**To:** design office
**Subject:** kick-off, actuated ball valve for 3/4 inch lines

Process plants want a remote on/off ball valve for lines of water, solvents and weak acids. Today their fitters walk the line to shut them. We plan 3,000 units a year.

**Line**
- 3/4 NPT female at both ends, no more than 80 mm end to end.
- At least 18 mm clear passage when open, and no leakage when shut.
- 50 bar up to 40 °C, 35 bar at 70 °C.

**Drive and signals**
- The site gives instrument air at 6 to 7 bar and 120 V AC.
- Power opens the valve. It must shut by itself if power or air fails.
- At its weakest point the drive keeps a third more torque than the valve needs.
- Each end of travel adjusts by 4° either way.
- Two changeover contacts, 3 A at 120 V, report open and shut. Each signals only in the last 10° of travel, and sets in steps of 5° or finer.
- People on both sides of the line can see whether it is open.

**Must fit the plants' spares**
- Valve to actuator: ISO 5211 F04, four M5 on a 42 mm circle, 9 mm square.
- Actuator to switch box: VDI/VDE 3845, four M5 at 80 x 30 mm, shaft 20 mm high with a 4 mm slot.
- Actuator to pilot valve: NAMUR, two G1/4 ports, four M5 at 24 x 32 mm.
- Cable entries M20 x 1.5.

**Place and upkeep**
- Outdoors, hosed down, -10 to 50 °C. Electrical enclosure IP67.
- The pipe carries the unit: 4 kg at most, 310 mm tall, 190 mm along the pipe, flexible wiring apart.
- Seats can be changed with hand tools. The stem seal needs no attention between yearly shutdowns. No loaded part may fly out when a fitter opens the unit.

We have a general machine shop with sheet metal and assembly. Suppliers nearby mould, forge, extrude, weld, cast, press, plate, coat and wind springs, and stock the usual catalogue parts.

**Design reasoning**

## What the line and the air supply ask

At 50 bar a shut ball is pushed onto its downstream seat. With a sealing circle of 21 mm, that is 5 MPa x 346 mm² = 1.73 kN. Seat, packing and stem friction together come to an estimated 6 N m, still to be tested. A third in hand makes 8 N m at the stem.

The actuator has two weak moments: the end of opening, when air works against the most compressed springs, and the end of closing, when the springs are longest. At 7 bar the opposite matters: a stuck ball or a hard stop sees the most torque.

## Choosing the layout

The standard faces stack valve, actuator and switch box on one axis. These choices remain:

| Choice | Taken | Alternative | Why it loses |
|---|---|---|---|
| Valve body | Centre body and two bolted ends | Body with a screwed-in end | Seat squeeze would depend on tightening, and the end turns with its pipe |
| Ball | Floats between seats | Carried on trunnions | Adds bearings and sprung seats to carry only 1.73 kN |
| Pistons | Two, 60 mm bore | One piston with the same pinion | Needs 85 mm bore: 25 mm taller, 304 of the 310 mm allowed, and all rack force lands on the pinion's bearings |
| Springs | Two nested per side | One of 5 mm wire, same rate | About 930 MPa and 2.6 mm from solid when open; the pair sees 850 MPa and keeps 7 mm |

## Torque at both ends of the stroke

Two racks on opposite sides turn a 14-tooth pinion of module 1.5, pitch radius 10.5 mm. A quarter turn moves each piston 16.5 mm.

- Springs, per side: 618 N shut, 963 N open.
- Closing, at its weakest: 2 x 618 N x 10.5 mm = 13.0 N m.
- Air at 6 bar: 2 x 0.6 MPa x 2,827 mm² x 10.5 mm = 35.6 N m. Less the springs' 20.2 N m, 15.4 N m is left at the end of opening.

Friction takes an estimated fifth or a little more, so about 10 N m remains at the weaker end. A 50 mm bore gives only 24.7 N m to share. After the same 7.2 N m rise in spring torque, each end gets 8.8 N m, or about 7 after friction, which is too little.

## Stops that pass through a small hole

The pinion enters from below through a 26.2 mm hole; its teeth are 24.9 mm across. Stop lugs reaching 18.5 mm from the axis can't follow. They therefore sit on a separate cam, held in the bore while the pinion's 17.45 mm square enters it.

Two M6 screws in the back wall meet the lugs 13 mm off the axis. At 7 bar the opening screw takes (41.6 - 20.2) N m / 13 mm = 1.6 kN before friction.

With a stop set 5° further, the pistons still clear each other by 0.7 mm inward and the caps by 0.6 mm outward.

## Springs held on their caps

Each cap has a central post. A drawn holder slides on it and keeps both springs, caught by a screw and washer. With the cap off, the holder comes out only 2 mm. With the valve shut, the cap screws are still nearly 21 mm in their threads when the springs let go of the piston. On a ball stuck open, the pistons stand up to 16.5 + 0.9 = 17.4 mm further out. M5 x 16 screws, with only 6.8 mm left when shut, would then let the cap fly off. The screws are therefore M5 x 30, threaded up to the head, in holes tapped 24.5 mm deep, and keep 6.8 + 14 - 17.4 = 3.4 mm. The manual has them backed out in turn, so that no single one carries the cap. The holder's screw is a shear-off one, which hand tools can't undo; a broken spring then costs a whole cap.

## Sealing without adjustment

The tie bolts pull the ends metal to metal against the body, so seat squeeze is a matter of sizes: 0.10 mm per seat. Ball, seat, pocket and body bands add up to 0.076 mm, so the ball isn't loose when new. The 0.024 mm left must also cover the PTFE's creep, wear and shrinkage in the cold, which are still to be worked out and tested. Each seat is hollow at the back by 0.2 mm, which lets its lip spring.

The stem goes in from inside and its 15.5 mm collar can't pass the 12.2 mm hole. Four disc springs load the packing with about 800 N and follow its wear.

## Signals

The pinion's slot turns a shaft in the switch box. Two cams work two stacked microswitches. Each cam sits on a cone with 180 serrations, so it sets in 2° steps: push it off against its spring, turn, let go. The pilot valve's leads come to the same terminal strip through a conduit, so the plant brings one cable.

On top, the shaft turns a green drum with two gaps, 34 mm wide, and a red sleeve pressed inside it. The gaps face the two windows when the valve is shut, the green walls when it is open.

## Pieces, materials and processes

| Pieces | Material | Process and what it asks |
|---|---|---|
| Valve body, ends | 316 | Investment cast, machined, passivated; stock on sealing faces |
| Ball, stem | 316 | Turned from bar, milled; ball polished |
| Seats, gaskets, thrust washer | PTFE, with 15% glass in seats and washer | Turned; no feather edges |
| Gland | 304 | Turned |
| Lock saddle | 304 | Cut and bent sheet |
| Actuator body | 6063-T6 | Extruded, sawn, machined, hard anodised; one section throughout |
| Pistons | A380 | Die cast, turned, rack cut; draft and cored pockets |
| End caps, box base and cover | A380 | Die cast, machined, powder coated; even walls, masked fits |
| Pinion | C45 | Turned, hobbed, broached, nickel plated; run-out for the hob |
| Stop cam | 304 | Investment cast, broached through |
| Return springs | Spring steel | Coiled, ground, painted |
| Cam spring | 304 | Coiled |
| Spring holder | DC01 | Deep drawn, zinc plated; round corners |
| Pinion bearings and thrust washer | Acetal | Turned |
| Rack shoes, switch cams, hubs | Acetal | Moulded; draft, no undercuts |
| Bracket | 5754 aluminium | Laser cut, bent, painted; one bend radius |
| Switch shaft | 304 | Turned, milled |
| Drum, its sleeve and shroud; dome | ABS; polycarbonate | Moulded |

At 3,000 units, caps and pistons run at 6,000 each, enough to carry die-casting tools.

Bought: pilot valve with coil, silencer, microswitches, terminal strip, conduit and fittings, O-rings, packing, disc springs, wear rings, box bushes and fasteners.

## Order of assembly

1. Stem with thrust washer up from inside the body; packing, gland, disc springs, nut and lock saddle on top.
2. Ball onto the stem's tang; gaskets, seats, ends and tie bolts.
3. Top bearing into the actuator, stop cam held in the bore, pistons entered but out of mesh. Pinion up from below, then turned to draw the pistons in.
4. Bottom bearing, washer, shim and circlip; stop screws. Springs go onto the caps under a press, where the holder's screw is turned until its drive snaps off; then the caps onto the body.
5. Actuator onto the stem's square, both shut; pilot valve behind.
6. Switch shaft, switches and terminals into the box base; bracket below it; all onto the actuator.
7. Conduit and wiring, then cover, drum with its sleeve, shroud and dome.

## Check against the brief

| Target | Verdict |
|---|---|
| 3/4 NPT, 80 mm end to end | Met: 71 mm |
| 18 mm passage | Met: 20 mm |
| Water, solvents, weak acids | Not shown: 316 and PTFE, partly glass-filled, are wetted; the buyer's list of fluids must be checked against their resistance |
| Power opens it, on 120 V AC and 6 to 7 bar | The coil is for 120 V AC and lets the air in when live; opening torque to be tested |
| 50 bar to 40 °C | Body met by calculation: 5 MPa x 20.9 / 1.96 mm = 53 MPa at its thinnest, a quarter of yield. Seats to be tested |
| 35 bar at 70 °C, no leakage | To be tested |
| Shuts on loss of power or air | Met, if the torque proves enough: springs close it as the air leaves, through the pilot valve's exhaust or back into the dead supply line |
| A third more torque | To be tested; estimated 10 against 6 N m |
| Ends adjust by 4° | Met: 5° |
| Three standard faces, M20 entries | Met: M5 on a 42 mm circle, 9 mm square; M5 at 80 x 30 mm, shaft 20 mm high, 4 mm slot; G1/4 with M5 at 24 x 32 mm. The coil is ordered with an M20 x 1.5 hub, and its fitting to match; a 1/2 NPT hub would miss |
| Contacts 3 A, steps of 5° | Met: 5 A, 2° |
| Signal in the last 10° | To be tested; estimated 5° |
| Position visible from both sides | Met: both windows show red when shut and green when open. A round drum of one colour would look the same in either |
| IP67, -10 to 50 °C | To be tested; the order for the coil must name IP67 too |
| 310 mm tall, 190 mm long | Met: 279 and 168 mm |
| 4 kg | To be tested: estimated 3.97 kg. With a steel bracket it would be 4.16 kg; the aluminium one saves 37 cm³ x 5.15 g/cm³ = 0.19 kg. With only 0.03 kg in hand on an estimate, a unit must be weighed; the bracket's stiffness is to be tested |
| Seats changed with hand tools | Missed between fixed pipes, which trap the centre body. Met where the pipes can spread. Question to the buyer: may fixed lines have a flat-faced union on each side of the valve, so that it comes out whole? |
| Stem seal untouched for a year | To be tested |
| No loaded part flies out | Met: even on a valve stuck open, the cap screws are 3.4 mm in their threads when the springs let go, and the holder's screw has no drive left to undo it by |
| 3,000 a year | Processes suit it; not costed |

**Trade-offs I accept, and points still open**
- The centre body doesn't drop out between fixed pipes. Even with the ball open, each end must move back more than 5 mm. This stays open until the buyer answers on the unions.
- On a stuck ball at 7 bar, the stem's square sees up to 28.6 N m before friction and yields near 32, if cold-drawn to at least 380 MPa. Annealed bar would yield near 17, so the order must name that strength.
- The valve pad has no centring spigot; the four studs locate the actuator.
- The spring rooms breathe through the silencer, so IP67 can't extend to them.
- The cover's shaft O-ring passes a steep chamfer and needs grease each time the cover goes on. Open: the ring is about 8.7 mm across and the bush's mouth 8.6 mm, which can cut it; the bush needs a wider, gentler lead-in. Room at the terminal strip is tight.

The model below has no unions yet. They wait for the buyer's answer.

design.py (build123d, millimetres) builds the pieces and their assembly, and ends with product, the parts list, where each made piece names the folder of its shop programs. Part 1 of 2:

FILE: design.py
"""Three-piece ball valve, 3/4 NPT, with a spring-return air actuator and a limit switch box. Drawn shut."""

import math

from build123d import *


CUT, CENTRE = Mode.SUBTRACT, [(0, 0)]
PITCH = {2.5: 0.45, 3: 0.5, 4: 0.7, 5: 0.8, 6: 1, 8: 1.25}  # metric coarse
PLAY, PRESS = 0.05, 0.08  # off a shaft that slips, on a bush that is pressed in
RUN = 0.16  # off the pinion's journals; 0.04 is left once the bearings are pressed in and the coats are on
CRUSH = 0.045  # the tie bolts squeeze each seat by this at the ball, and again at its back


def corners(x, y):
    return [(x, y), (-x, y), (-x, -y), (x, -y)]


def polar(radius, angle):
    return radius * math.cos(math.radians(angle)), radius * math.sin(math.radians(angle))


# Valve, from the ball's centre; the pipe runs along x
PORT, BALL_D, BALL_HALF, BALL_VENT = 20, 34, 13.6, 3
TANG, TANG_Z, SLOT_Z = 7, 12.8, 12.5  # the stem's tang and the floor of the ball's slot
BARREL_R, BODY_HALF, CAVITY = 23, 11.5, 38
TIE, LUG_D, TIE_HOLE = 18.5, 12, 6.6
TIES = corners(TIE, TIE)
FLANGE_IN, FLANGE_OUT, END_X, END_FLATS = 13, 21, 35.5, 35
FACE_D, RECESS_D, GASKET_D, GASKET_T, GASKET_SQUEEZE = 45, 41.8, 40.6, 1.2, 0.3
SPIGOT_X, LEAD, SEAT_D, SEAT_FRONT, SEAT_BACK = 8.5, 0.4, 30, 10.3, 15.2
SEAT_BORE, SEAT_R, SEAT_HEEL, SEAT_RELIEF = 21, 17.8, 28, 0.2  # flatter than the ball and hollow at the back, so that the lip springs
SEAT_LIP = math.sqrt((BALL_D / 2 - CRUSH) ** 2 - (SEAT_BORE / 2) ** 2)
SEAT_CENTRE = SEAT_LIP - math.sqrt(SEAT_R**2 - (SEAT_BORE / 2) ** 2)
BALL_BAND, SEAT_BAND, BORE_BAND = 0.02, 0.025, 0.02  # plus or minus, on the ball's diameter and the seat's height and bore
BALL_LIMITS = f"polished sphere {BALL_D} +-{BALL_BAND}"
SEAT_LIMITS = f"lip to heel {SEAT_BACK + CRUSH - SEAT_LIP:.2f} +-{SEAT_BAND}"
PIPE_D, PIPE_CORE, PIPE_PITCH, PIPE_TAPER = 26.42, 23.83, 1.814, 1 / 16  # 3/4-14 NPT, ASME B1.20.1; diameters at the face
PIPE_DEEP, PIPE_FLOOR, PIPE_MOUTH = 15, 17.5, 27
NECK_D, YOKE_D, YOKE_BORE, YOKE_Z, WINDOW = 21, 29, 24, 30, 13
PAD, PAD_Z, PAD_TOP = 39, 37, 42
STUDS = [polar(21, 45 + 90 * k) for k in range(4)]  # ISO 5211 F04
STEM_D, STEM_HOLE, STEM_PITCH, STEM_TOP = 12, 12.2, 1, 49.8  # cold-drawn bar, 380 MPa yield or more
SQUARE, SQUARE_CORNERS, SQUARE_LEAD = 9, 10.7, 0.8  # ISO 5211 square drive; the stem nut passes over its corners
COLLAR_D, COLLAR_Z, THRUST_SEAT, THRUST_Z, THRUST_T = 15.5, 17.4, 16, 20.5, 1
PACKING_D, PACKING_H, PACKING_Z, GLAND_Z, GLAND_TOP = 15, 4, 24, 27.5, 31.8
DISCS, DISC_D, DISC_T, DISC_H = 4, 23, 1, 1.3
NUT_Z, NUT_FLATS, NUT_H = GLAND_TOP + DISCS * DISC_H, 15, 4
DRIVE_Z = NUT_Z + NUT_H
SADDLE_T, SADDLE_W, SADDLE_SPAN, SADDLE_H, SADDLE_HOLE, SADDLE_R = 0.8, 13, NUT_FLATS + 0.3, 4.4, SQUARE + 0.2, 2  # locks the stem nut

# Actuator, from the middle of its bore
BORE, BORE_LEAD, HALF_L, HALF_H, FRONT, BULGE_R = 60, 0.8, 61, 39.5, 31, 36.5
AIR_FACE, AIR_TOP, AIR_Z, BACK, BACK_TOP = 48, 12.5, -8, 37, 26.5  # rails for the air ports and the stop screws
AIR_PORTS, AIR_SCREWS = [(-12, 0), (12, 0)], corners(12, 16)  # NAMUR face
AIR_D, AIR_PITCH, AIR_DRILL, AIR_DEEP, AIR_THREAD = 13.16, 1.337, 11.8, 9, 6.8  # G1/4
DUCT_D, SUPPLY_DUCT, VENT_DUCT = 3, (-12, -3.5), (12, 4)  # on the air face
GALLERY, GALLERY_D = (34.5, -3), 4  # lets the spring rooms breathe
FOOT_SCREWS, SHAFT_HEIGHT, DRIVE_SLOT, SLOT_DEEP = corners(40, 15), 20, 4, 5  # VDI/VDE 3845
FACE_THREAD, CAP_THREAD = 9, 24.5  # the cap screws hold until the springs let go of the piston, even on a ball stuck open; the holder keeps them loaded on the cap
WASHER_T = 1.2  # spring washers M5
CAP_SCREW = (26, 32)
CAP_SCREWS = corners(*CAP_SCREW)
CAP_T, CAP_L, CAP_ROOT, CAP_END, CAP_WALL, CAP_EAR = 6, 23, 55.5, 52, 2.5, 5.5
CAP_SEAL_R, LOOP_R, LOOP_Y = 33.3, 8, 32.5  # the seal takes in the gallery
GROOVE_W, GROOVE_DEEP = 2.6, 1.5  # for a 2 mm cord in a face
MODULE, TEETH, SHIFT, BACKLASH, GEAR_HALF = 1.5, 14, 0.3, 0.08, 8
PITCH_R = MODULE * TEETH / 2
TIP_R, RACK_LINE = PITCH_R + (1 + SHIFT) * MODULE, PITCH_R + SHIFT * MODULE
STROKE = PITCH_R * math.pi / 2
RACK_GAPS = [(k + 0.5) * math.pi * MODULE for k in range(-5, 2)]
RACK_END, RACK_ROOT, RACK_BACK, RACK_RIB, RACK_DRAFT = -20.5, 11, 27.5, 4, 0.7
SHOE_SEAT, SHOE_L, SHOE_X = 26.6, 16, -8
PISTON_D, CROWN, LAND, SKIRT, POCKET_D, POCKET_X = 59.4, 23, 38, 43, 47.5, 27
PISTON_SEAL, PISTON_RING = (55, 25.2, 4.15), (57, 31, 5.2)  # grooves: diameter, start, width
HOLDER_T, HOLDER_D, HOLDER_CUP, HOLDER_H, HOLDER_HOLE = 1.5, 45.5, 23, 27, 10  # keeps the springs on the end cap
POST_D, POST_PLAY, POST_DEEP, KEEPER_T = 8, 2, 12, 1.2  # the holder slides on the cap's post; off the piston it comes out by the play, to the washer
POST_TIP = POCKET_X + HOLDER_H - HOLDER_T - POST_PLAY - HALF_L
SPRING_X = POCKET_X + HOLDER_T
SPRING_L = HALF_L + CAP_L - CAP_WALL - SPRING_X
SPRING = dict(wire=4.5, outer=45, active_coils=4.5, free_length=82, fitted_length=SPRING_L)
INNER_SPRING = dict(wire=3.2, outer=32, active_coils=6.5, free_length=84, fitted_length=SPRING_L)  # wound to the other hand
LOW_D, LOW_END, LOW_TOP, LOW_BUSH, LOW_BUSH_L = 26, -39, -22, 29, 4  # the pinion's lower journal
TOP_D, TOP_BUSH, TOP_BUSH_L, THRUST_D, WAIST_D, CEILING = 16, 18, 4.5, 24, 18, 30.5
SEAL_GAP, SEAL_LEAD = 0.2, 0.6  # between a journal's size and the bore that its O-ring runs in, and that bore's lead-in
RING_LEAD = dict(length=1.2, angle=20, blend=1)  # ISO 3601-2 lead-in at the floor of a bush's seat; the O-rings go in greased
LOW_SEAL, TOP_SEAL, CLIP_GROOVE = (22.9, -34.3, 2.65), (12.9, 35.9, 2.65), (15.2, HALF_H + 2, 1.1)
HEAD_D, HEAD_Z, HEAD_FLATS, PINION_TOP = 15, 47, 12, HALF_H + SHAFT_HEIGHT
HEAD_THREAD = 12  # VDI/VDE 3845 centre hole, M6
SOCKET_DEEP, SOCKET_R, SOCKET_MOUTH, CHIP_ROOM = 10, 0.8, 11.5, 4  # ISO 5211 socket
STOP_X, STOP_Y, STOP_Z, STOP_T, STOP_R, STOP_HUB = 13, 12, 20, 6, 18.5, 25
STOP_RING, STOP_RING_TOP = 30, 25  # carries the lugs' load round the square's corners, and passes inside the stop screws' tips
STOP_SQUARE, STOP_CORNER, STOP_LEAD, STOP_COLLAR, STOP_COLLAR_Z = 17.5, 3.5, 0.5, 20, 15.5  # the top O-ring and the collar's edges pass clear through this square
SHOULDER_Z, SHOULDER_LEAD = CEILING - 1.2, 1.5  # the chamfer starts inside the flats and leads the pinion's square into the stop cam

# Bracket
SHEET, BEND_R, BRACKET_L, BRACKET_W, BRACKET_H, FOOT_TIP, BRACKET_HOLE = 2.5, 2.5, 112, 72, 40, 30, 39
BOX_BOLTS = corners(28.6, 28.6)  # 2.25 inch square

# Switch box, from where the shaft leaves its underside
BOX_X, BOX_L, BOX_W, BOX_R, WALL, SEAM, BOX_TOP, DRAFT = 14, 112, 88, 24, 3.5, 41, 59, 2
RIM, RIM_T = 2.5, 4
MOUTH, LIP_H, LIP_T = -3.2, 2.5, 2.2  # the lip that centres the cover
BOX_SEAL = -0.4  # the seal's middle, from the wall's outline
EARS, EAR_D, EAR_LOW, EAR_TOP = [(BOX_X + x, y) for x, y in corners(55, 39)], 11, 24, 49
KNEE_X, SLOPE = 42, 17
ENTRY_Z, ENTRY_BOSS, ENTRY_D, ENTRY_PITCH, ENTRY_DEEP = 21, 30, 20, 1.5, 22
ENTRIES = [Plane((51, -48, ENTRY_Z), (1, 0, 0), (0, -1, 0)), Plane((73, 0, ENTRY_Z), (0, 1, 0), (1, 0, 0))]
BOLT_THREAD, BOLT_BOSS, BASE_BOSS, COVER_BOSS = 13.5, 20, 14, 45.5
SHAFT_D, SHAFT_TIP, SHAFT_COLLAR, SHAFT_TOP, SHAFT_FLATS, DRUM_FLATS = 10, 8, 14, 72, 8, 6
SHAFT_END = SHAFT_HEIGHT - BRACKET_H - SLOT_DEEP + 0.8
TIP_BEVEL, FUNNEL = 1.2, 8  # lead the shaft's flats into the drum as the cover goes on
SHAFT_TANG, BASE_BUSH, BASE_BUSH_L, COVER_BUSH, COVER_BUSH_L = 6.5, 12, 6, 10, 9
HUB_Z, HUB_T, HUB_D, HUB_L, SLEEVE_D = 20.3, 1.5, 22.5, 11.4, 13.5  # the two hubs stand end to end
SERRATION_D, SERRATION_H, SERRATION_DEEP, SERRATIONS = 22, 2, 0.3, 180  # on a 45 degree cone, which the spring seats without play
CAM_R, CAM_NOSE, CAM_REACH, CAM_H, CAM_LIFT, CAM_FLOOR, CAM_WALL = 11.5, 2.5, 11.6, 7.5, 0.5, 3.3, 1.5
STACK_TOP, CAM_Z = HUB_Z + 2 * HUB_L + 0.2, HUB_T + CAM_LIFT
SHAFT_SEALS = [(7.8, 3, 2), (5.8, 55.7, 2)]
SHAFT_CLIPS = [(8, -1.2, 1.05), (6, STACK_TOP, 0.75)]
CAM_SPRING = dict(wire=1.2, outer=19.4, active_coils=3, free_length=25, fitted_length=STACK_TOP - HUB_Z - 2 * (CAM_Z + CAM_FLOOR))
SWITCH_L, SWITCH_H, SWITCH_T, SWITCH_HOLES = 27.8, 15.9, 10.3, [(-11.1, 5.15), (11.1, -5.15)]  # V3 microswitch
COMMON, CONTACTS = (-9, -10.8), (-1.5, 4.5)  # the common tab's bend, and the heights of the other two tabs
HINGE, LEVER_TILT, LEVER_SWING, LEVER_PRESS = (-11.5, 8.2), 6.9, 6.8, 4.5
SWITCH_ANGLE, SWITCH_Z = 104, (HUB_Z + STACK_TOP) / 2 - SWITCH_T
SHUT_CAM, OPEN_CAM = SWITCH_ANGLE + 16, SWITCH_ANGLE - 90 - 22  # each trips its switch on its flank, 5 degrees before the end of the turn
SWITCH_AT = Rot(0, 0, SWITCH_ANGLE - 90) * Pos(-8.5, 23.41, SWITCH_Z + SWITCH_T) * Rot(180, 0, 0)
SWITCH_POSTS = [tuple((SWITCH_AT * Pos(p)).position)[:2] for p in SWITCH_HOLES]
STRIP_X, STRIP_Z, POLES, POLE_PITCH, STRIP_SEAT = 42, 27, 8, 8, 6.4
STRIP_POSTS = [(STRIP_X, side * 2 * POLE_PITCH) for side in (-1, 1)]
EARTHS, EARTH_Z = [(55, 21), (56, -16)], 16  # one screw for the coil's earth, one for the supply's
POST_THREAD, EAR_THREAD = 7.5, 9.5

# Indicator, from the top of the cover
DOME_R, DOME_H, DOME_WALL, DOME_TAPER, DOME_SEAL = 29, 34, 2.5, 6, 30.5
DOME_FLANGE, DOME_CORNER, DOME_T = 80, 22, 6
DOME_SCREWS = [polar(34.7, 45 + 90 * k) for k in range(4)]
VIEW_ANGLE, VIEW_TOP = 48, 29
SHROUD_WALL, KEY_W, KEY_H, KEY_L = 1.5, 4, 1.6, 1.3
SHROUD_R, SHROUD_H = DOME_R - DOME_WALL - 0.3, DOME_H - DOME_WALL - 0.3
DRUM_R, DRUM_H, DRUM_WALL, DRUM_Z = SHROUD_R - SHROUD_WALL - 0.8, 27.8, 1.6, 1.2
GAP_W, GAP_H, RED_H = 34, 24, 25  # the drum's two gaps, and the red sleeve behind them

# Heights above the floor
VALVE_Z = TIE + LUG_D / 2
ACTUATOR_Z = VALVE_Z + PAD_TOP + HALF_H
BOX_Z = ACTUATOR_Z + HALF_H + BRACKET_H

UNDER = Plane(origin=(0, 0, 0), x_dir=(1, 0, 0), z_dir=(0, 0, -1))
BEHIND = Plane(origin=(0, 0, 0), x_dir=(-1, 0, 0), z_dir=(0, 1, 0))
AIR_PLANE = BEHIND.offset(AIR_FACE).shift_origin((0, AIR_FACE, AIR_Z))


def rod(d, start, end, at=CENTRE, on=Plane.XY, mode=Mode.ADD):
    with Locations(on), Locations(*[(u, v, (start + end) / 2) for u, v in at]):
        Cylinder(d / 2, abs(end - start), mode=mode)


def hole(d, start, end, at=CENTRE, on=Plane.XY):
    rod(d, start, end, at, on, CUT)


def block(x0, x1, y0, y1, z0, z1, mode=Mode.ADD):
    with Locations(((x0 + x1) / 2, (y0 + y1) / 2, (z0 + z1) / 2)):
        Box(abs(x1 - x0), abs(y1 - y0), abs(z1 - z0), mode=mode)


def tapped(d, deep, at, on):
    """Blind metric threads in the face on, drilled a little over 1.5 pitches deeper."""
    hole(d, 0, -deep, at, on)
    hole(d - PITCH[d], 0, -deep - 1.7 * PITCH[d], at, on)


def flats(across, z0, z1, turns=(0,)):
    for turn in turns:
        with Locations(Rot(0, 0, turn)):
            for side in (-1, 1):
                block(-15, 15, side * across / 2, side * 15, z0, z1, CUT)


def groove(d, start, width):
    add(ring(d, 70, width).moved(Pos(0, 0, start)), mode=CUT)


def spun(*points):
    """A solid of revolution about z from (r, z) corners; a third number rounds that corner."""
    with BuildPart() as solid:
        with BuildSketch(Plane.XZ) as section:
            Polygon(*[p[:2] for p in points], align=None)
            for r, z, radius in [p for p in points if len(p) == 3]:
                fillet(section.vertices().sort_by_distance((r, z, 0))[0], radius)
        revolve(axis=Axis.Z)
    return solid.part


def ring(inner, outer, height):
    return spun((inner / 2, 0), (outer / 2, 0), (outer / 2, height), (inner / 2, height))


def countersink(d, z):
    """A 90 degree cone into a face that looks down."""
    return spun((0, z), (d / 2, z), (0, z + d / 2))


def lean(height, angle=DRAFT):
    return abs(height) * math.tan(math.radians(angle))


def seal_bore(journal, deep, length, angle, blend):
    """The bore that a journal's O-ring runs in, down from its lead-in at z = 0."""
    r = (journal + SEAL_GAP) / 2
    return spun((0, 0), (r + lean(length, angle), 0), (r, -length, blend), (r, -deep), (0, -deep))


def post(d, foot, top, angle=DRAFT):
    """A drafted boss with a fillet at its foot."""
    root, sunk = d / 2 + lean(top - foot, angle), foot - math.copysign(0.5, top - foot)
    return spun((0, sunk), (root + 1.2, sunk), (root + 1.2, foot), (root, foot, 1), (d / 2, top), (0, top))


def teardrop(big, small, apart):
    """The outline round a circle at the origin and a smaller one on +x."""
    angle = math.degrees(math.acos((big - small) / apart))
    (x0, y0), (x1, y1) = polar(big, angle), polar(small, angle)
    with BuildSketch() as drop:
        with BuildLine():
            ThreePointArc((x0, y0), (-big, 0), (x0, -y0))
            Line((x0, -y0), (apart + x1, -y1))
            ThreePointArc((apart + x1, -y1), (apart + small, 0), (apart + x1, y1))
            Line((apart + x1, y1), (x0, y0))
        make_face()
    return drop.sketch


def double_d(d, across):
    with BuildSketch() as outline:
        Circle(d / 2)
        Rectangle(2 * d, across, mode=Mode.INTERSECT)
    return outline.sketch


# ---------------------------------------------------------------- valve


def lugged_outline():
    with BuildSketch() as outline:
        Circle(BARREL_R)
        for turn in (45, -45):
            SlotCenterToCenter(2 * math.hypot(TIE, TIE), LUG_D, rotation=turn)
        fillet([v for v in outline.vertices() if math.hypot(v.X, v.Y) < BARREL_R + 0.1], 3)
    return outline.sketch


def valve_body_casting(stock=0):
    with BuildPart() as body:
        with BuildSketch(Plane.YZ):
            add(lugged_outline())
        extrude(amount=BODY_HALF + stock, both=True)
        with BuildSketch(Plane.XZ):  # marking pads
            RectangleRounded(19, 15, 1.5)
        extrude(amount=BARREL_R + 0.4, both=True)
        add(spun((0, 0), (NECK_D / 2, 0), (NECK_D / 2, YOKE_Z - 4), (YOKE_D / 2, YOKE_Z), (YOKE_D / 2, PAD_Z), (0, PAD_Z)))
        with BuildSketch(Plane.XY.offset(BARREL_R - 6)):  # ribs on the neck
            RectangleRounded(5, YOKE_D + 1, 1)
        extrude(amount=YOKE_Z - BARREL_R + 6)
        with BuildSketch(Plane.XY.offset(PAD_Z)):
            RectangleRounded(PAD, PAD, 4)
        extrude(amount=PAD_TOP - PAD_Z + stock)
        hole(YOKE_BORE, YOKE_Z, 50)
        block(-WINDOW / 2, WINDOW / 2, -PAD, PAD, YOKE_Z, 50, CUT)
        hole(CAVITY - stock, -20, 20, on=Plane.YZ)
    return body.part


def make_valve_body():
    with BuildPart() as body:
        add(valve_body_casting())
        for side in (-1, 1):
            hole(RECESS_D, side * (BODY_HALF - GASKET_T), side * BODY_HALF, on=Plane.YZ)
        hole(TIE_HOLE, -BODY_HALF, BODY_HALF, TIES, Plane.YZ)
        hole(STEM_HOLE, 0, YOKE_Z)
        hole(THRUST_SEAT, 0, THRUST_Z)
        hole(PACKING_D, PACKING_Z, YOKE_Z)
        hole(5.5, PAD_Z, PAD_TOP, STUDS)
    return body.part


def pipe_taper(d, deep):
    """(r, z) on the cone that has diameter d at the end's face."""
    return (d - PIPE_TAPER * deep) / 2, END_X - deep


def pipe_hole(d, deep):
    add(spun((0, END_X + 1), pipe_taper(d, -1), pipe_taper(d, deep), (0, END_X - deep)), mode=CUT)


def valve_end_casting(stock=0):
    with BuildPart() as end:
        with BuildSketch(Plane.XY.offset(FLANGE_IN)):
            add(lugged_outline())
        extrude(amount=FLANGE_OUT - FLANGE_IN)
        with BuildSketch(Plane.XY.offset(FLANGE_OUT)) as octagon:
            RegularPolygon(END_FLATS / 2, 8, major_radius=False, rotation=22.5)
            fillet(octagon.vertices(), 1.5)
        extrude(amount=END_X - FLANGE_OUT + stock)
        rod(FACE_D, BODY_HALF - stock, FLANGE_IN)
        rod(CAVITY - PLAY + 2 * stock, SPIGOT_X - stock, FLANGE_IN)
        hole(TIE_HOLE, FLANGE_IN, FLANGE_OUT, TIES)
        hole(PORT - 2 * stock, 0, 40)
        hole(SEAT_D - 2 * stock, 0, SEAT_BACK - stock)
        pipe_hole(PIPE_CORE - 2 * stock, END_X - PIPE_FLOOR - stock)
    return end.part


def make_valve_end():
    with BuildPart() as end:
        add(valve_end_casting())
        pipe_hole(PIPE_D, PIPE_DEEP)
        add(spun((0, END_X), (PIPE_MOUTH / 2, END_X), (0, END_X - PIPE_MOUTH / 2)), mode=CUT)
        add(spun((END_FLATS / 2 - 0.5, END_X), (END_FLATS / 2 + 2, END_X - 1.5), (END_FLATS / 2 + 2, END_X)), mode=CUT)
        chamfer(end.edges().group_by(Axis.Z)[0], LEAD)
    return end.part

def make_ball():
    with BuildPart() as ball:
        Sphere(BALL_D / 2)
        Box(BALL_D, BALL_D, 2 * BALL_HALF, mode=Mode.INTERSECT)
        hole(PORT, -BALL_HALF, BALL_HALF)
        block(-BALL_D, BALL_D, SLOT_Z, BALL_D, -TANG / 2, TANG / 2, CUT)
        hole(BALL_VENT, 0, BALL_D, on=Plane.ZX)  # vents the cavity into the open port
    return ball.part


def make_seat():  # PTFE with 15% glass
    bore, outer, back = SEAT_BORE / 2, (SEAT_D - PLAY) / 2, SEAT_BACK + CRUSH
    with BuildPart() as seat:
        add(spun((bore, SEAT_FRONT), (outer, SEAT_FRONT), (outer, back), (SEAT_HEEL / 2, back), (bore, back - SEAT_RELIEF)))
        with Locations((0, 0, SEAT_CENTRE)):
            Sphere(SEAT_R, mode=CUT)
    return seat.part


def make_body_gasket():
    return ring(CAVITY, GASKET_D, GASKET_T + GASKET_SQUEEZE)


STEM_OUTLINE = [(SQUARE_CORNERS / 2 - SQUARE_LEAD, STEM_TOP), (SQUARE_CORNERS / 2, STEM_TOP - SQUARE_LEAD), (SQUARE_CORNERS / 2, DRIVE_Z), (STEM_D / 2, DRIVE_Z - 0.65),
                (STEM_D / 2, THRUST_Z - THRUST_T), (COLLAR_D / 2, THRUST_Z - THRUST_T)]

def make_stem():
    with BuildPart() as stem:
        add(spun((0, STEM_TOP), *STEM_OUTLINE, (COLLAR_D / 2, TANG_Z), (0, TANG_Z)))
        flats(TANG - 2 * PLAY, TANG_Z, COLLAR_Z)
        flats(SQUARE - PLAY, DRIVE_Z, STEM_TOP, (0, 90))
    return stem.part


def make_thrust_washer():  # PTFE with 15% glass
    return ring(STEM_D + 0.1, THRUST_SEAT - 0.2, THRUST_T)


def make_packing():  # at its height before the gland squeezes it
    return ring(STEM_D, PACKING_D, PACKING_H)


def make_gland():
    return ring(STEM_HOLE, PACKING_D - 0.1, GLAND_TOP - GLAND_Z)


def make_lock_saddle():
    with BuildPart() as saddle:
        with BuildSketch(Plane.YZ), Locations((0, -SADDLE_H)):
            RectangleRounded(SADDLE_SPAN + 2 * SADDLE_T, 2 * (SADDLE_H + SADDLE_T), 2 * SADDLE_T)
            RectangleRounded(SADDLE_SPAN, 2 * SADDLE_H, SADDLE_T, mode=CUT)
        extrude(amount=SADDLE_W / 2, both=True)
        split(bisect_by=Plane.XY.offset(SADDLE_T - SADDLE_H))
        with BuildSketch():
            RectangleRounded(SADDLE_HOLE, SADDLE_HOLE, SADDLE_R)
        extrude(amount=SADDLE_T, mode=CUT)
    return saddle.part


# ---------------------------------------------------------------- actuator


def actuator_outline():
    with BuildSketch() as outline:
        Polygon((-FRONT, -HALF_H), (FRONT, -HALF_H), (FRONT, 2 * AIR_Z - AIR_TOP), (AIR_FACE, 2 * AIR_Z - AIR_TOP), (AIR_FACE, AIR_TOP),
                (BACK, AIR_TOP), (BACK, BACK_TOP), (FRONT, BACK_TOP), (FRONT, HALF_H), (-FRONT, HALF_H), align=None)
        fillet(outline.vertices(), 1)
        Circle(BULGE_R)
        fillet([v for v in outline.vertices() if v.X < 0 and abs(math.hypot(v.X, v.Y) - BULGE_R) < 0.1 and abs(v.Y) > 1], 20)
    return outline.sketch


def make_actuator_body():
    with BuildPart() as body:
        with BuildSketch(Plane.YZ):
            add(actuator_outline())
            Circle(BORE / 2, mode=CUT)
            with Locations(GALLERY):
                Circle(GALLERY_D / 2, mode=CUT)
        extrude(amount=HALF_L, both=True)
        chamfer([e for e in body.edges().filter_by(GeomType.CIRCLE) if abs(e.radius - BORE / 2) < 0.01], BORE_LEAD)
        for end in (Plane.YZ, Plane.YZ.rotated((0, 0, 180))):
            tapped(5, CAP_THREAD, CAP_SCREWS, end.offset(HALF_L))
        hole(LOW_BUSH, -HALF_H, LOW_BUSH_L - HALF_H)
        hole(LOW_D + SEAL_GAP, -HALF_H, 0)
        chamfer([e for e in body.edges().filter_by(GeomType.CIRCLE) if abs(e.radius - (LOW_D + SEAL_GAP) / 2) < 0.01], SEAL_LEAD)
        hole(STOP_HUB + 1, 0, CEILING)
        hole(TOP_BUSH, 0, CEILING + TOP_BUSH_L)
        with Locations(UNDER.offset(-CEILING - TOP_BUSH_L)):
            add(seal_bore(TOP_D, HALF_H - CEILING, **RING_LEAD), mode=CUT)
        tapped(5, FACE_THREAD, FOOT_SCREWS, Plane.XY.offset(HALF_H))
        tapped(5, FACE_THREAD, STUDS, UNDER.offset(HALF_H))
        tapped(5, FACE_THREAD, AIR_SCREWS, AIR_PLANE)
        hole(AIR_D, 0, -AIR_THREAD, AIR_PORTS, AIR_PLANE)
        hole(AIR_DRILL, 0, -AIR_DEEP, AIR_PORTS, AIR_PLANE)
        hole(DUCT_D, 0, -AIR_FACE, [SUPPLY_DUCT], AIR_PLANE)
        hole(DUCT_D, 0, GALLERY[0] - AIR_FACE, [VENT_DUCT], AIR_PLANE)
        hole(6, 0, BACK, [(-STOP_X, STOP_Z), (STOP_X, STOP_Z)], BEHIND)
    return body.part


def cap_seal_line(grow=0):
    return teardrop(CAP_SEAL_R + grow, LOOP_R + grow, LOOP_Y)


def end_cap_casting(stock=0):
    floor = CAP_L - CAP_WALL
    with BuildPart() as cap:
        with BuildSketch() as flange:
            RectangleRounded(2 * (CAP_SCREW[0] + CAP_EAR), 2 * (CAP_SCREW[1] + CAP_EAR), CAP_EAR)
            add(cap_seal_line(BULGE_R - CAP_SEAL_R))
            fillet([v for v in flange.vertices() if abs(abs(v.X) - CAP_SCREW[0] - CAP_EAR) < 0.01 and abs(v.Y) < 25], 8)
        extrude(amount=CAP_T, taper=DRAFT)
        if stock:
            extrude(flange.sketch, -stock)
        add(spun((0, 1), (CAP_ROOT / 2 + 1.5, 1), (CAP_ROOT / 2 + 1.5, CAP_T), (CAP_ROOT / 2, CAP_T, 1), (CAP_END / 2, CAP_L, 2), (0, CAP_L)))
        add(spun((0, -1), (CAP_ROOT / 2 - CAP_WALL, -1), (CAP_END / 2 - CAP_WALL, floor, 1), (0, floor)), mode=CUT)
        with BuildSketch(Plane.XY.offset(GROOVE_DEEP)):
            add(cap_seal_line(GROOVE_W / 2))
            add(cap_seal_line(-GROOVE_W / 2), mode=CUT)
            SlotCenterPoint((LOOP_Y / 2, 0), (LOOP_Y, 0), 10)  # joins the gallery to the spring room
        extrude(amount=-3, mode=CUT)
        add(post(POST_D, floor, POST_TIP - stock, 1.5))
        guide = INNER_SPRING["outer"] / 2 - INNER_SPRING["wire"] - 0.3  # a rib centres the inner spring
        add(spun((guide - 2.2, floor + 0.5), (guide, floor + 0.5), (guide - 0.3, floor - 2), (guide - 1.9, floor - 2)))
    return cap.part


def make_end_cap():
    with BuildPart() as cap:
        add(end_cap_casting())
        hole(5.5, 0, CAP_T, CAP_SCREWS)
        tapped(4, POST_DEEP, CENTRE, UNDER.offset(-POST_TIP))
    return cap.part


def holder_form(t):
    """The spring holder's inside (t = 0) or outside (t = HOLDER_T)."""
    r, top = HOLDER_CUP / 2 - HOLDER_T + t, HOLDER_H - HOLDER_T + t
    return [(0, top), (r, top, 2 + t), (r, t, 2 * HOLDER_T - t)]


def make_spring_holder():
    with BuildPart() as holder:
        add(spun(*holder_form(0), (HOLDER_D / 2, 0), (HOLDER_D / 2, HOLDER_T), *holder_form(HOLDER_T)[::-1]))
        hole(HOLDER_HOLE, 0, HOLDER_H)
    return holder.part


def rack_section(x, stock):
    """A channel whose face is on -x; it thins toward the rack's end for draft."""
    slim = lean(x - RACK_END, RACK_DRAFT)
    face, web, back = RACK_LINE - MODULE - stock - slim, RACK_LINE + 5, RACK_BACK + slim
    out, inner = GEAR_HALF + slim, GEAR_HALF - RACK_RIB - slim
    with BuildSketch(Plane.XY.offset(x)) as section:
        Polygon((-face, out), (-back + 1.5, out), (-back, out - 1.5), (-back, inner), (-web - slim, inner), (-web - slim, -inner), (-back, -inner),
                (-back, 1.5 - out), (-back + 1.5, -out), (-face, -out), align=None)
        fillet(section.vertices().filter_by_position(Axis.X, -web - 1, -web + 1), 1.5)
    return section.sketch


def piston_casting(stock=0):
    """Along z; the rack lies on -x."""
    rim, skirt = PISTON_D / 2 + stock, PISTON_D / 2 - 0.4
    with BuildPart() as piston:
        add(spun((0, CROWN), (rim, CROWN), (rim - stock / 2, LAND), (skirt, LAND), (skirt - 0.1, SKIRT),
                 (POCKET_D / 2 + lean(SKIRT - POCKET_X), SKIRT), (POCKET_D / 2, POCKET_X, 0.8), (0, POCKET_X)))
        loft([rack_section(x, 0.4) for x in (RACK_END, CROWN)])
    return piston.part


def make_piston():
    tip, root, flank = RACK_LINE - MODULE, RACK_LINE + 1.25 * MODULE, math.tan(math.radians(20))
    with BuildPart() as piston:
        add(piston_casting())
        groove(*PISTON_SEAL)
        groove(*PISTON_RING)
        block(-tip, 0, -15, 15, RACK_END, RACK_ROOT, CUT)
        block(-SHOE_SEAT, -BORE, -15, 15, SHOE_X - SHOE_L / 2, SHOE_X + SHOE_L / 2, CUT)
        gap = (math.pi * MODULE / 2 + BACKLASH) / 2
        with BuildSketch(Plane.XZ), Locations(*[(0, x) for x in RACK_GAPS]):
            Polygon(*[(-y, side * (gap + (RACK_LINE - y) * flank)) for y, side in ((tip, 1), (root, 1), (root, -1), (tip, -1))], align=None)
        extrude(amount=15, both=True, mode=CUT)
    return piston.part


def make_rack_shoe():
    with BuildPart() as shoe:
        rod(BORE - 2 * PLAY, -SHOE_L, SHOE_L, on=Plane.YZ)
        block(0.1 - SHOE_L / 2, SHOE_L / 2 - 0.1, -GEAR_HALF, GEAR_HALF, SHOE_SEAT, BORE, Mode.INTERSECT)
        for side in (-1, 1):  # keys between the rack's ribs
            block(0.1 - SHOE_L / 2, SHOE_L / 2 - 0.1, side * 2.1, side * 3.6, SHOE_SEAT - 2, SHOE_SEAT)
    return shoe.part


PINION_OUTLINE = [(LOW_D / 2 - 0.5, LOW_END), ((LOW_D - RUN) / 2, LOW_END + 0.5), ((LOW_D - RUN) / 2, LOW_TOP - 1), (LOW_D / 2 - 0.6, LOW_TOP), (WAIST_D / 2, LOW_TOP),
                  (WAIST_D / 2, -GEAR_HALF), (TIP_R, -GEAR_HALF), (TIP_R, GEAR_HALF), (WAIST_D / 2, GEAR_HALF), (WAIST_D / 2, STOP_COLLAR_Z),
                  (STOP_COLLAR / 2, STOP_COLLAR_Z), (STOP_COLLAR / 2, SHOULDER_Z - SHOULDER_LEAD), (STOP_COLLAR / 2 - SHOULDER_LEAD, SHOULDER_Z),
                  ((TOP_D - RUN) / 2, SHOULDER_Z), ((TOP_D - RUN) / 2, HEAD_Z), (HEAD_D / 2, HEAD_Z + 1), (HEAD_D / 2, PINION_TOP - 0.5), (HEAD_D / 2 - 0.5, PINION_TOP)]


def tooth_gap():
    """An involute gap, centred on +x."""
    pressure, root = math.radians(20), TIP_R - 2.25 * MODULE
    base, involute = PITCH_R * math.cos(pressure), lambda a: math.tan(a) - a
    tooth = (math.pi / 2 + 2 * SHIFT * math.tan(pressure) - BACKLASH / MODULE) / TEETH + involute(pressure)
    radii = [base + (TIP_R + 0.2 - base) * (k / 5) ** 1.5 for k in range(6)]
    flank = [polar(r, math.degrees(math.pi / TEETH - tooth + involute(math.acos(base / r)))) for r in radii]
    with BuildSketch() as gap:
        with BuildLine():
            Spline(*flank)
            Line(flank[0], (root + 0.45, flank[0][1]))
            TangentArc((root + 0.45, flank[0][1]), (root, flank[0][1] - 0.45), tangent=(-1, 0))
            Line((root, flank[0][1] - 0.45), (root, 0))
            Line(flank[-1], (TIP_R + 1, 0))
            mirror(about=Plane.XZ)
        make_face()
    return gap.sketch


def make_pinion():
    with BuildPart() as pinion:
        add(spun((0, LOW_END), *PINION_OUTLINE, (0, PINION_TOP)))
        for seat in (LOW_SEAL, TOP_SEAL, CLIP_GROOVE):
            groove(*seat)
        with BuildSketch(), PolarLocations(0, TEETH, start_angle=180 / TEETH):
            add(tooth_gap())
        extrude(amount=GEAR_HALF, both=True, mode=CUT)
        flats(STOP_SQUARE - PLAY, STOP_Z - STOP_T / 2, CEILING, (0, 90))
        flats(HEAD_FLATS, HEAD_Z + 2, PINION_TOP)
        block(-DRIVE_SLOT / 2, DRIVE_SLOT / 2, -HEAD_D, HEAD_D, PINION_TOP - SLOT_DEEP, PINION_TOP, CUT)
        with BuildSketch(Plane.XY.offset(LOW_END)):
            RectangleRounded(SQUARE + PLAY, SQUARE + PLAY, SOCKET_R)
        extrude(amount=SOCKET_DEEP, mode=CUT)
        hole(SQUARE, LOW_END, LOW_END + SOCKET_DEEP + CHIP_ROOM)
        add(countersink(SOCKET_MOUTH, LOW_END), mode=CUT)
        tapped(6, HEAD_THREAD, CENTRE, Plane.XY.offset(PINION_TOP))
    return pinion.part


def stop_cam_casting():
    """One lug meets the closing screw as drawn, the other the opening screw a quarter turn on."""
    with BuildPart() as cam:
        with BuildSketch(Plane.XY.offset(STOP_Z - STOP_T / 2)) as lugs:
            with Locations((-STOP_R / 2, STOP_Y / 2)):
                Rectangle(STOP_R, STOP_Y)
            with Locations((STOP_Y / 2, -STOP_R / 2)):
                Rectangle(STOP_Y, STOP_R)
            Circle(STOP_RING / 2)
            Circle(STOP_R, mode=Mode.INTERSECT)
            fillet([v for v in lugs.vertices() if abs(math.hypot(v.X, v.Y) - STOP_RING / 2) < 0.01], 2)
        extrude(amount=STOP_T)
        ring_r, hub_r, top = STOP_RING / 2, STOP_HUB / 2, CEILING - 1.1
        add(spun((0, STOP_Z), (ring_r, STOP_Z), (ring_r, STOP_RING_TOP), (hub_r, STOP_RING_TOP, 1), (hub_r, top), (0, top)))
        hole(STOP_SQUARE - 0.4, 0, CEILING)
        add(countersink(STOP_SQUARE + 2 * STOP_LEAD, STOP_Z - STOP_T / 2), mode=CUT)
    return cam.part


def make_stop_cam():
    with BuildPart() as cam:
        add(stop_cam_casting())
        with BuildSketch():
            RectangleRounded(STOP_SQUARE, STOP_SQUARE, STOP_CORNER)
        extrude(amount=CEILING, mode=CUT)
    return cam.part


def bush(bore, outer, length, flange):
    """The flange, 1 thick, stands on z = 0; the bore's mouth is chamfered."""
    return spun((bore / 2, 0.7), (bore / 2 + 0.3, 1), (flange / 2, 1), (flange / 2, 0), ((outer + PRESS) / 2, 0), ((outer + PRESS) / 2, 1 - length), (bore / 2, 1 - length))


def make_top_bearing():
    with BuildPart() as bearing:
        add(bush(TOP_D, TOP_BUSH, TOP_BUSH_L + 1, THRUST_D))
        add(spun((0, 1), (TOP_D / 2 + SEAL_LEAD, 1), (TOP_D / 2, 1 - 2 * SEAL_LEAD), (0, 1 - 2 * SEAL_LEAD)), mode=CUT)  # leads the O-ring in
    return bearing.part


def make_bottom_bearing():
    return ring(LOW_D, LOW_BUSH + PRESS, LOW_BUSH_L)


def make_pinion_thrust_washer():
    return ring(TOP_D + SEAL_GAP, THRUST_D, 1)


def coil(wire, outer, fitted_length, **_):
    return ring(outer - 2 * wire, outer, fitted_length)


def make_return_spring():
    return coil(**SPRING)


def make_inner_spring():
    return coil(**INNER_SPRING)


# ---------------------------------------------------------------- switch box


def make_bracket():
    with BuildPart() as bracket:
        with BuildSketch(Plane.XZ), Locations((0, BRACKET_H / 2)):
            RectangleRounded(BRACKET_L, BRACKET_H, BEND_R + SHEET)
            RectangleRounded(BRACKET_L - 2 * SHEET, BRACKET_H - 2 * SHEET, BEND_R, mode=CUT)
        extrude(amount=BRACKET_W / 2, both=True)
        block(-FOOT_TIP, FOOT_TIP, -BRACKET_W, BRACKET_W, 0, SHEET, CUT)
        fillet([e for e in bracket.edges().filter_by(Axis.Z) if abs(e.center().X) < FOOT_TIP + 1], 2)
        hole(6, 0, SHEET, FOOT_SCREWS)
        hole(9, BRACKET_H - SHEET, BRACKET_H, BOX_BOLTS)
        hole(BRACKET_HOLE, BRACKET_H - SHEET, BRACKET_H)
    return bracket.part


def box_outline(grow=0):
    with BuildSketch() as outline, Locations((BOX_X, 0)):
        RectangleRounded(BOX_L + 2 * grow, BOX_W + 2 * grow, BOX_R + grow)
    return outline.sketch


def drafted(outline, start, end, angle=DRAFT):
    with BuildPart() as solid:
        with BuildSketch(Plane.XY.offset(start)):
            add(outline)
        extrude(amount=end - start, taper=angle)
    return solid.part


def ears(start, end):
    for x, y in EARS:
        with BuildSketch() as ear:
            SlotCenterPoint((x - math.copysign(3.5, x), y - math.copysign(3, y)), (x, y), EAR_D)
        add(drafted(ear.sketch, start, end, 1.5))

def box_base_casting(stock=0):
    top = SEAM + stock
    with BuildPart() as room:
        add(drafted(box_outline(-WALL), top, WALL))
        fillet(room.edges().group_by(Axis.Z)[0], 2)
        for at, d, height in ((CENTRE, 19, BASE_BOSS + stock), (BOX_BOLTS, 14, BOLT_BOSS), (SWITCH_POSTS, 7, SWITCH_Z), (STRIP_POSTS, 6, STRIP_Z), (EARTHS, 8, EARTH_Z + stock)):
            with Locations(*at):
                add(post(d, WALL, height), mode=CUT)
        for x, y in BOX_BOLTS[1:3]:  # these two bosses run into the corners
            with BuildSketch() as web:
                SlotCenterPoint((x - 4, y + math.copysign(3.2, y)), (x, y), 14.2)
            add(drafted(web.sketch, BOLT_BOSS, 0, -DRAFT), mode=CUT)
    with BuildPart() as base:
        add(drafted(box_outline(), top, 0))
        fillet(base.edges().group_by(Axis.Z)[0], 4)
        add(drafted(box_outline(RIM), top, SEAM - RIM_T))
        ears(top, EAR_LOW)
        for entry in ENTRIES:
            with Locations(entry):
                add(spun((0, stock), (ENTRY_BOSS / 2, stock), (ENTRY_BOSS / 2 + 0.6, -ENTRY_DEEP), (0, -ENTRY_DEEP)))
        add(room.part, mode=CUT)
        with BuildSketch(Plane.XY.offset(SEAM - GROOVE_DEEP)):
            add(box_outline(BOX_SEAL + GROOVE_W / 2))
            add(box_outline(BOX_SEAL - GROOVE_W / 2), mode=CUT)
        extrude(amount=3, mode=CUT)
    return base.part


def make_box_base():
    with BuildPart() as base:
        add(box_base_casting())
        add(drafted(box_outline(MOUTH), SEAM - LIP_H - 0.5, SEAM, 0), mode=CUT)
        hole(BASE_BUSH, BASE_BOSS - BASE_BUSH_L, BASE_BOSS)
        with Locations((0, 0, BASE_BOSS - BASE_BUSH_L)):
            add(seal_bore(SHAFT_D, BASE_BOSS, **RING_LEAD), mode=CUT)
        for entry in ENTRIES:
            hole(ENTRY_D, 0, -ENTRY_DEEP, on=entry)
        tapped(8, BOLT_THREAD, BOX_BOLTS, UNDER)
        tapped(4, EAR_THREAD, EARS, Plane.XY.offset(SEAM))
        tapped(3, POST_THREAD, SWITCH_POSTS, Plane.XY.offset(SWITCH_Z))
        tapped(2.5, POST_THREAD, STRIP_POSTS, Plane.XY.offset(STRIP_Z))
        tapped(4, POST_THREAD, EARTHS, Plane.XY.offset(EARTH_Z))
    return base.part

def crown(grow, bottom, top, angle):
    """The cover's hood, or the room in it: it slopes down over the terminals."""
    with BuildPart() as hood:
        add(drafted(box_outline(grow), bottom, top, angle))
        split(bisect_by=Plane((KNEE_X, 0, top), z_dir=(math.tan(math.radians(SLOPE)), 0, 1)), keep=Keep.BOTTOM)
        fillet(hood.edges().filter_by(Axis.Y).sort_by_distance((KNEE_X, 0, top))[0], 8)
        roof = Shell([f for f in hood.faces() if f.normal_at().Z > 0.5])
        fillet([e for e in roof.edges() if sum(e in f.edges() for f in roof.faces()) == 1], 1.5)
    return hood.part


def box_cover_casting(stock=0):
    ceiling = BOX_TOP - WALL
    with BuildPart() as room:
        add(crown(MOUTH - LIP_T, SEAM - LIP_H - 1, ceiling, 3))
        add(post(17, ceiling, COVER_BOSS - stock), mode=CUT)
        with Locations(*DOME_SCREWS):
            add(post(7, ceiling, BOX_TOP - 11.5), mode=CUT)
    with BuildPart() as cover:
        add(crown(-1, SEAM, BOX_TOP, 3))
        add(drafted(box_outline(RIM), SEAM - stock, SEAM + RIM_T))
        add(drafted(box_outline(MOUTH - PLAY + stock), SEAM, SEAM - LIP_H, 0))
        ears(SEAM - stock, EAR_TOP)
        add(room.part, mode=CUT)
    return cover.part


def make_box_cover():
    with BuildPart() as cover:
        add(box_cover_casting())
        hole(COVER_BUSH, COVER_BOSS, COVER_BOSS + COVER_BUSH_L)
        with Locations(UNDER.offset(-COVER_BOSS - COVER_BUSH_L)):
            add(seal_bore(SHAFT_TIP, BOX_TOP - COVER_BOSS, **RING_LEAD), mode=CUT)
        hole(4.5, SEAM, EAR_TOP, EARS)
        tapped(3, POST_THREAD, DOME_SCREWS, Plane.XY.offset(BOX_TOP))
    return cover.part


SHAFT_OUTLINE = [(SHAFT_D / 2 - 0.5, SHAFT_END), ((SHAFT_D - PLAY) / 2, SHAFT_END + 0.5), ((SHAFT_D - PLAY) / 2, BASE_BOSS + 1), (SHAFT_COLLAR / 2, BASE_BOSS + 1),
                 (SHAFT_COLLAR / 2, HUB_Z), ((SHAFT_D - PLAY) / 2, HUB_Z), ((SHAFT_D - PLAY) / 2, STACK_TOP), ((SHAFT_TIP - PLAY) / 2, STACK_TOP),
                 ((SHAFT_TIP - PLAY) / 2, SHAFT_TOP - 0.5), (SHAFT_TIP / 2 - 0.5, SHAFT_TOP)]


def make_switch_shaft():
    with BuildPart() as shaft:
        add(spun((0, SHAFT_END), *SHAFT_OUTLINE, (0, SHAFT_TOP)))
        for seat in SHAFT_SEALS + SHAFT_CLIPS:
            groove(*seat)
        flats(DRIVE_SLOT - PLAY, SHAFT_END, SHAFT_END + SHAFT_TANG, (90,))  # VDI/VDE 3845 tang
        flats(SHAFT_FLATS, HUB_Z, STACK_TOP, (90,))
        flats(DRUM_FLATS, BOX_TOP + DRUM_Z, SHAFT_TOP, (90,))
        with BuildSketch(Plane.XZ.shift_origin((0, 0, SHAFT_TOP))):
            Polygon((DRUM_FLATS / 2 - TIP_BEVEL, 0), (DRUM_FLATS / 2, -lean(TIP_BEVEL, 60)), (DRUM_FLATS / 2, 0), align=None)
            mirror(about=Plane.YZ)
        extrude(amount=SHAFT_TIP, both=True, mode=CUT)
    return shaft.part


def serration(foot, height):
    """A toothed cone that narrows upward from foot."""
    with BuildSketch() as teeth:
        Polygon(*[polar(SERRATION_D / 2 - SERRATION_DEEP * (k % 2), k * 180 / SERRATIONS) for k in range(2 * SERRATIONS)], align=None)
    return loft([Pos(0, 0, foot + z) * scale(teeth.sketch, 1 - 2 * z / SERRATION_D, mode=Mode.PRIVATE) for z in (0, height)], ruled=True, mode=Mode.PRIVATE)


def make_cam_hub():
    with BuildPart() as hub:
        rod(HUB_D, 0, HUB_T)
        add(spun((0, 0), (SLEEVE_D / 2, 0), (SLEEVE_D / 2 - lean(HUB_L, 0.6), HUB_L), (0, HUB_L)))
        add(serration(HUB_T, SERRATION_H))
        draft = 2 * lean(HUB_L, 0.5)
        add(drafted(double_d(SHAFT_D + 0.15 + draft, SHAFT_FLATS + PLAY + draft).rotate(Axis.Z, 90), HUB_L, 0, 0.5), mode=CUT)
    return hub.part


def make_switch_cam():
    with BuildPart() as cam:
        add(drafted(teardrop(CAM_R, CAM_NOSE, CAM_REACH), CAM_H, 0, 0.6))
        add(drafted(teardrop(CAM_R - CAM_WALL, CAM_NOSE - CAM_WALL, CAM_REACH), CAM_H, CAM_FLOOR, 1), mode=CUT)
        hole(SLEEVE_D + 0.4, 0, CAM_FLOOR)
        add(serration(-CAM_LIFT, SERRATION_H + CAM_LIFT), mode=CUT)
    return cam.part


def make_cam_spring():
    return coil(**CAM_SPRING)


def cup(radius, height, edge):
    return spun((0, 0), (radius, 0), (radius - lean(height, DOME_TAPER), height, edge), (0, height))


def make_indicator_drum():
    with BuildPart() as drum:
        add(cup(DRUM_R, DRUM_H, 2))
        add(cup(DRUM_R - DRUM_WALL, DRUM_H - DRUM_WALL, 0.8), mode=CUT)
        with BuildSketch(Plane.XZ):  # gaps that face the windows when the valve is shut
            Trapezoid(GAP_W, GAP_H, 87, align=(Align.CENTER, Align.MIN))
        extrude(amount=DOME_R, both=True, mode=CUT)
        add(spun((0, 0), (SHAFT_TIP / 2 + 1.3, 0), (SHAFT_TIP / 2 + 1.6, DRUM_H), (0, DRUM_H)))
        add(drafted(double_d(SHAFT_TIP + 0.3, DRUM_FLATS + 0.25).rotate(Axis.Z, 90), 0, SHAFT_TOP - BOX_TOP - DRUM_Z, 0.5), mode=CUT)  # rests on the shaft's tip
        add(spun((0, 0), (2.6, 0), (2.3, DRUM_H - DRUM_WALL), (0, DRUM_H - DRUM_WALL)), mode=CUT)
        with BuildSketch(Plane.XZ):  # ramps that turn the drum onto the flats
            Trapezoid(SHAFT_TIP + 0.6, FUNNEL, 73, align=(Align.CENTER, Align.MIN))
        ramps = extrude(amount=SHAFT_TIP, both=True, mode=Mode.PRIVATE)
        add(ramps & spun((0, 0), (SHAFT_TIP / 2 + 0.5, 0), (SHAFT_TIP / 2, FUNNEL), (0, FUNNEL)), mode=CUT)
    return drum.part


def make_indicator_sleeve():  # pressed into the drum's taper
    r, slim = DRUM_R - DRUM_WALL + PRESS / 2, lean(RED_H, DOME_TAPER)
    return spun((r - DRUM_WALL, 0), (r, 0), (r - slim, RED_H), (r - DRUM_WALL - slim, RED_H))


def view_windows():
    with BuildPart() as windows:
        with BuildSketch(Plane.XZ):
            half = polar(SHROUD_R, 90 - VIEW_ANGLE)[0]
            Polygon((-half, 0), (half, 0), (half - lean(VIEW_TOP, 3), VIEW_TOP), (lean(VIEW_TOP, 3) - half, VIEW_TOP), align=None)
        extrude(amount=DOME_R, both=True)
    return windows.part


def make_indicator_shroud():
    with BuildPart() as shroud:
        add(cup(SHROUD_R, SHROUD_H, 2.5))
        block(-SHROUD_R - KEY_L, SHROUD_R + KEY_L, -KEY_W / 2, KEY_W / 2, 0, KEY_H)  # keys that lie in the dome's notches
        add(cup(SHROUD_R - SHROUD_WALL, SHROUD_H - SHROUD_WALL, 1), mode=CUT)
        add(view_windows(), mode=CUT)
    return shroud.part


def make_dome():
    with BuildPart() as dome:
        with BuildSketch():
            RectangleRounded(DOME_FLANGE, DOME_FLANGE, DOME_CORNER)
        extrude(amount=DOME_T, taper=DRAFT)
        fillet(dome.edges().group_by(Axis.Z)[-1], 1)
        with BuildSketch():  # the flange is hollow outside the seal
            RectangleRounded(DOME_FLANGE - 4, DOME_FLANGE - 4, DOME_CORNER - 2)
            Circle(DOME_SEAL + GROOVE_W, mode=CUT)
            with Locations(*DOME_SCREWS):
                Circle(3.5, mode=CUT)
        extrude(amount=DOME_T - DOME_WALL, taper=1, mode=CUT)
        add(cup(DOME_R, DOME_H, 5))
        add(cup(DOME_R - DOME_WALL, DOME_H - DOME_WALL, 2.5), mode=CUT)
        add(ring(2 * DOME_SEAL - GROOVE_W, 2 * DOME_SEAL + GROOVE_W, GROOVE_DEEP), mode=CUT)
        block(-SHROUD_R - KEY_L - 0.6, SHROUD_R + KEY_L + 0.6, -KEY_W / 2 - 0.15, KEY_W / 2 + 0.15, 0, KEY_H + 0.1, CUT)
        with Locations(*DOME_SCREWS):
            add(spun((0, 0), (1.65, 0), (1.65 + lean(DOME_T, 1), DOME_T), (0, DOME_T)), mode=CUT)
    return dome.part


# ---------------------------------------------------------------- bought parts

HEXAGON = {5: (8, 3.5), 6: (10, 4), 8: (13, 5.3)}  # across flats, head height
PAN = {2.5: (5, 2.1), 3: (5.6, 2.4), 4: (8, 3.1)}  # head diameter, height


def hexagon(across, z0, z1):
    with BuildPart() as solid:
        with BuildSketch(Plane.XY.offset(z0)):
            RegularPolygon(across / 2, 6, major_radius=False)
        extrude(amount=z1 - z0)
        r, edge = across / 2, across / 16
        add(spun((0, z0), (r, z0), (1.16 * r, z0 + edge), (1.16 * r, z1 - edge), (r, z1), (0, z1)), mode=Mode.INTERSECT)
    return solid.part


def make_screw(d, length, head=None):
    with BuildPart() as screw:
        rod(d, -length, 0)
        chamfer(screw.edges().sort_by(Axis.Z)[0], min(0.6, 0.12 * d))
        if head == "hex":
            add(hexagon(HEXAGON[d][0], 0, HEXAGON[d][1]))
        elif head == "socket":
            add(spun((0, 0), (0.85 * d, 0), (0.85 * d, d, 0.5), (0, d)))
            add(hexagon(0.8 * d, d / 2, d + 1), mode=CUT)
        elif head == "pan":
            wide, high = PAN[d]
            add(spun((0, 0), (wide / 2, 0), (wide / 2, high, high / 2), (0, high)))
            with Locations((0, 0, high)), PolarLocations(0, 2, angular_range=180):
                Box(d, d / 5, high, mode=CUT)
        elif head == "shear":  # the smooth cone that stays when the drive has snapped off
            add(spun((0, 0), (0.9 * d, 0), (0.5 * d, 0.6 * d), (0, 0.6 * d)))
        elif head == "set":
            add(hexagon(d / 2, -d / 2, 1), mode=CUT)
    return screw.part


def make_nut(d, across, height):
    with BuildPart() as nut:
        add(hexagon(across, 0, height))
        hole(d, 0, height)
    return nut.part


def make_split_ring(inner, outer, height, gap):
    with BuildPart() as split_ring:
        add(ring(inner, outer, height))
        block(0, outer, -gap / 2, gap / 2, 0, height, CUT)
    return split_ring.part


def make_circlip():
    inner = CLIP_GROOVE[0] / 2
    with BuildPart() as clip:
        with BuildSketch() as flat:
            with Locations((0, 0.44)):
                Circle(inner + 1.76)
            with Locations((-3.35, -0.6 * inner), (3.35, -0.6 * inner)):
                Rectangle(3.4, inner, align=(Align.CENTER, Align.MAX))
            Circle(inner + 3.7, mode=Mode.INTERSECT)
            Circle(inner, mode=CUT)
            Rectangle(3.3, 15, align=(Align.CENTER, Align.MAX), mode=CUT)
            fillet(flat.vertices(), 0.33)
            with Locations((-3.35, -9), (3.35, -9)):
                Circle(0.85, mode=CUT)
        extrude(amount=1)
    return clip.part


def make_o_ring(bore, cord):
    with BuildPart() as o_ring:
        Torus((bore + cord) / 2, cord / 2)
    return o_ring.part


def make_laid_o_ring(outline):
    """A 2 mm O-ring as it lies in a groove that isn't round."""
    path = outline.wire()
    with BuildPart() as o_ring:
        with BuildSketch(Plane(path @ 0, z_dir=path % 0)):
            Circle(1)
        sweep(path=path)
    return o_ring.part


def make_disc_spring():
    return spun((DISC_D / 2, 0), (DISC_D / 2, DISC_T), (STEM_HOLE / 2, DISC_H), (STEM_HOLE / 2, DISC_H - DISC_T))
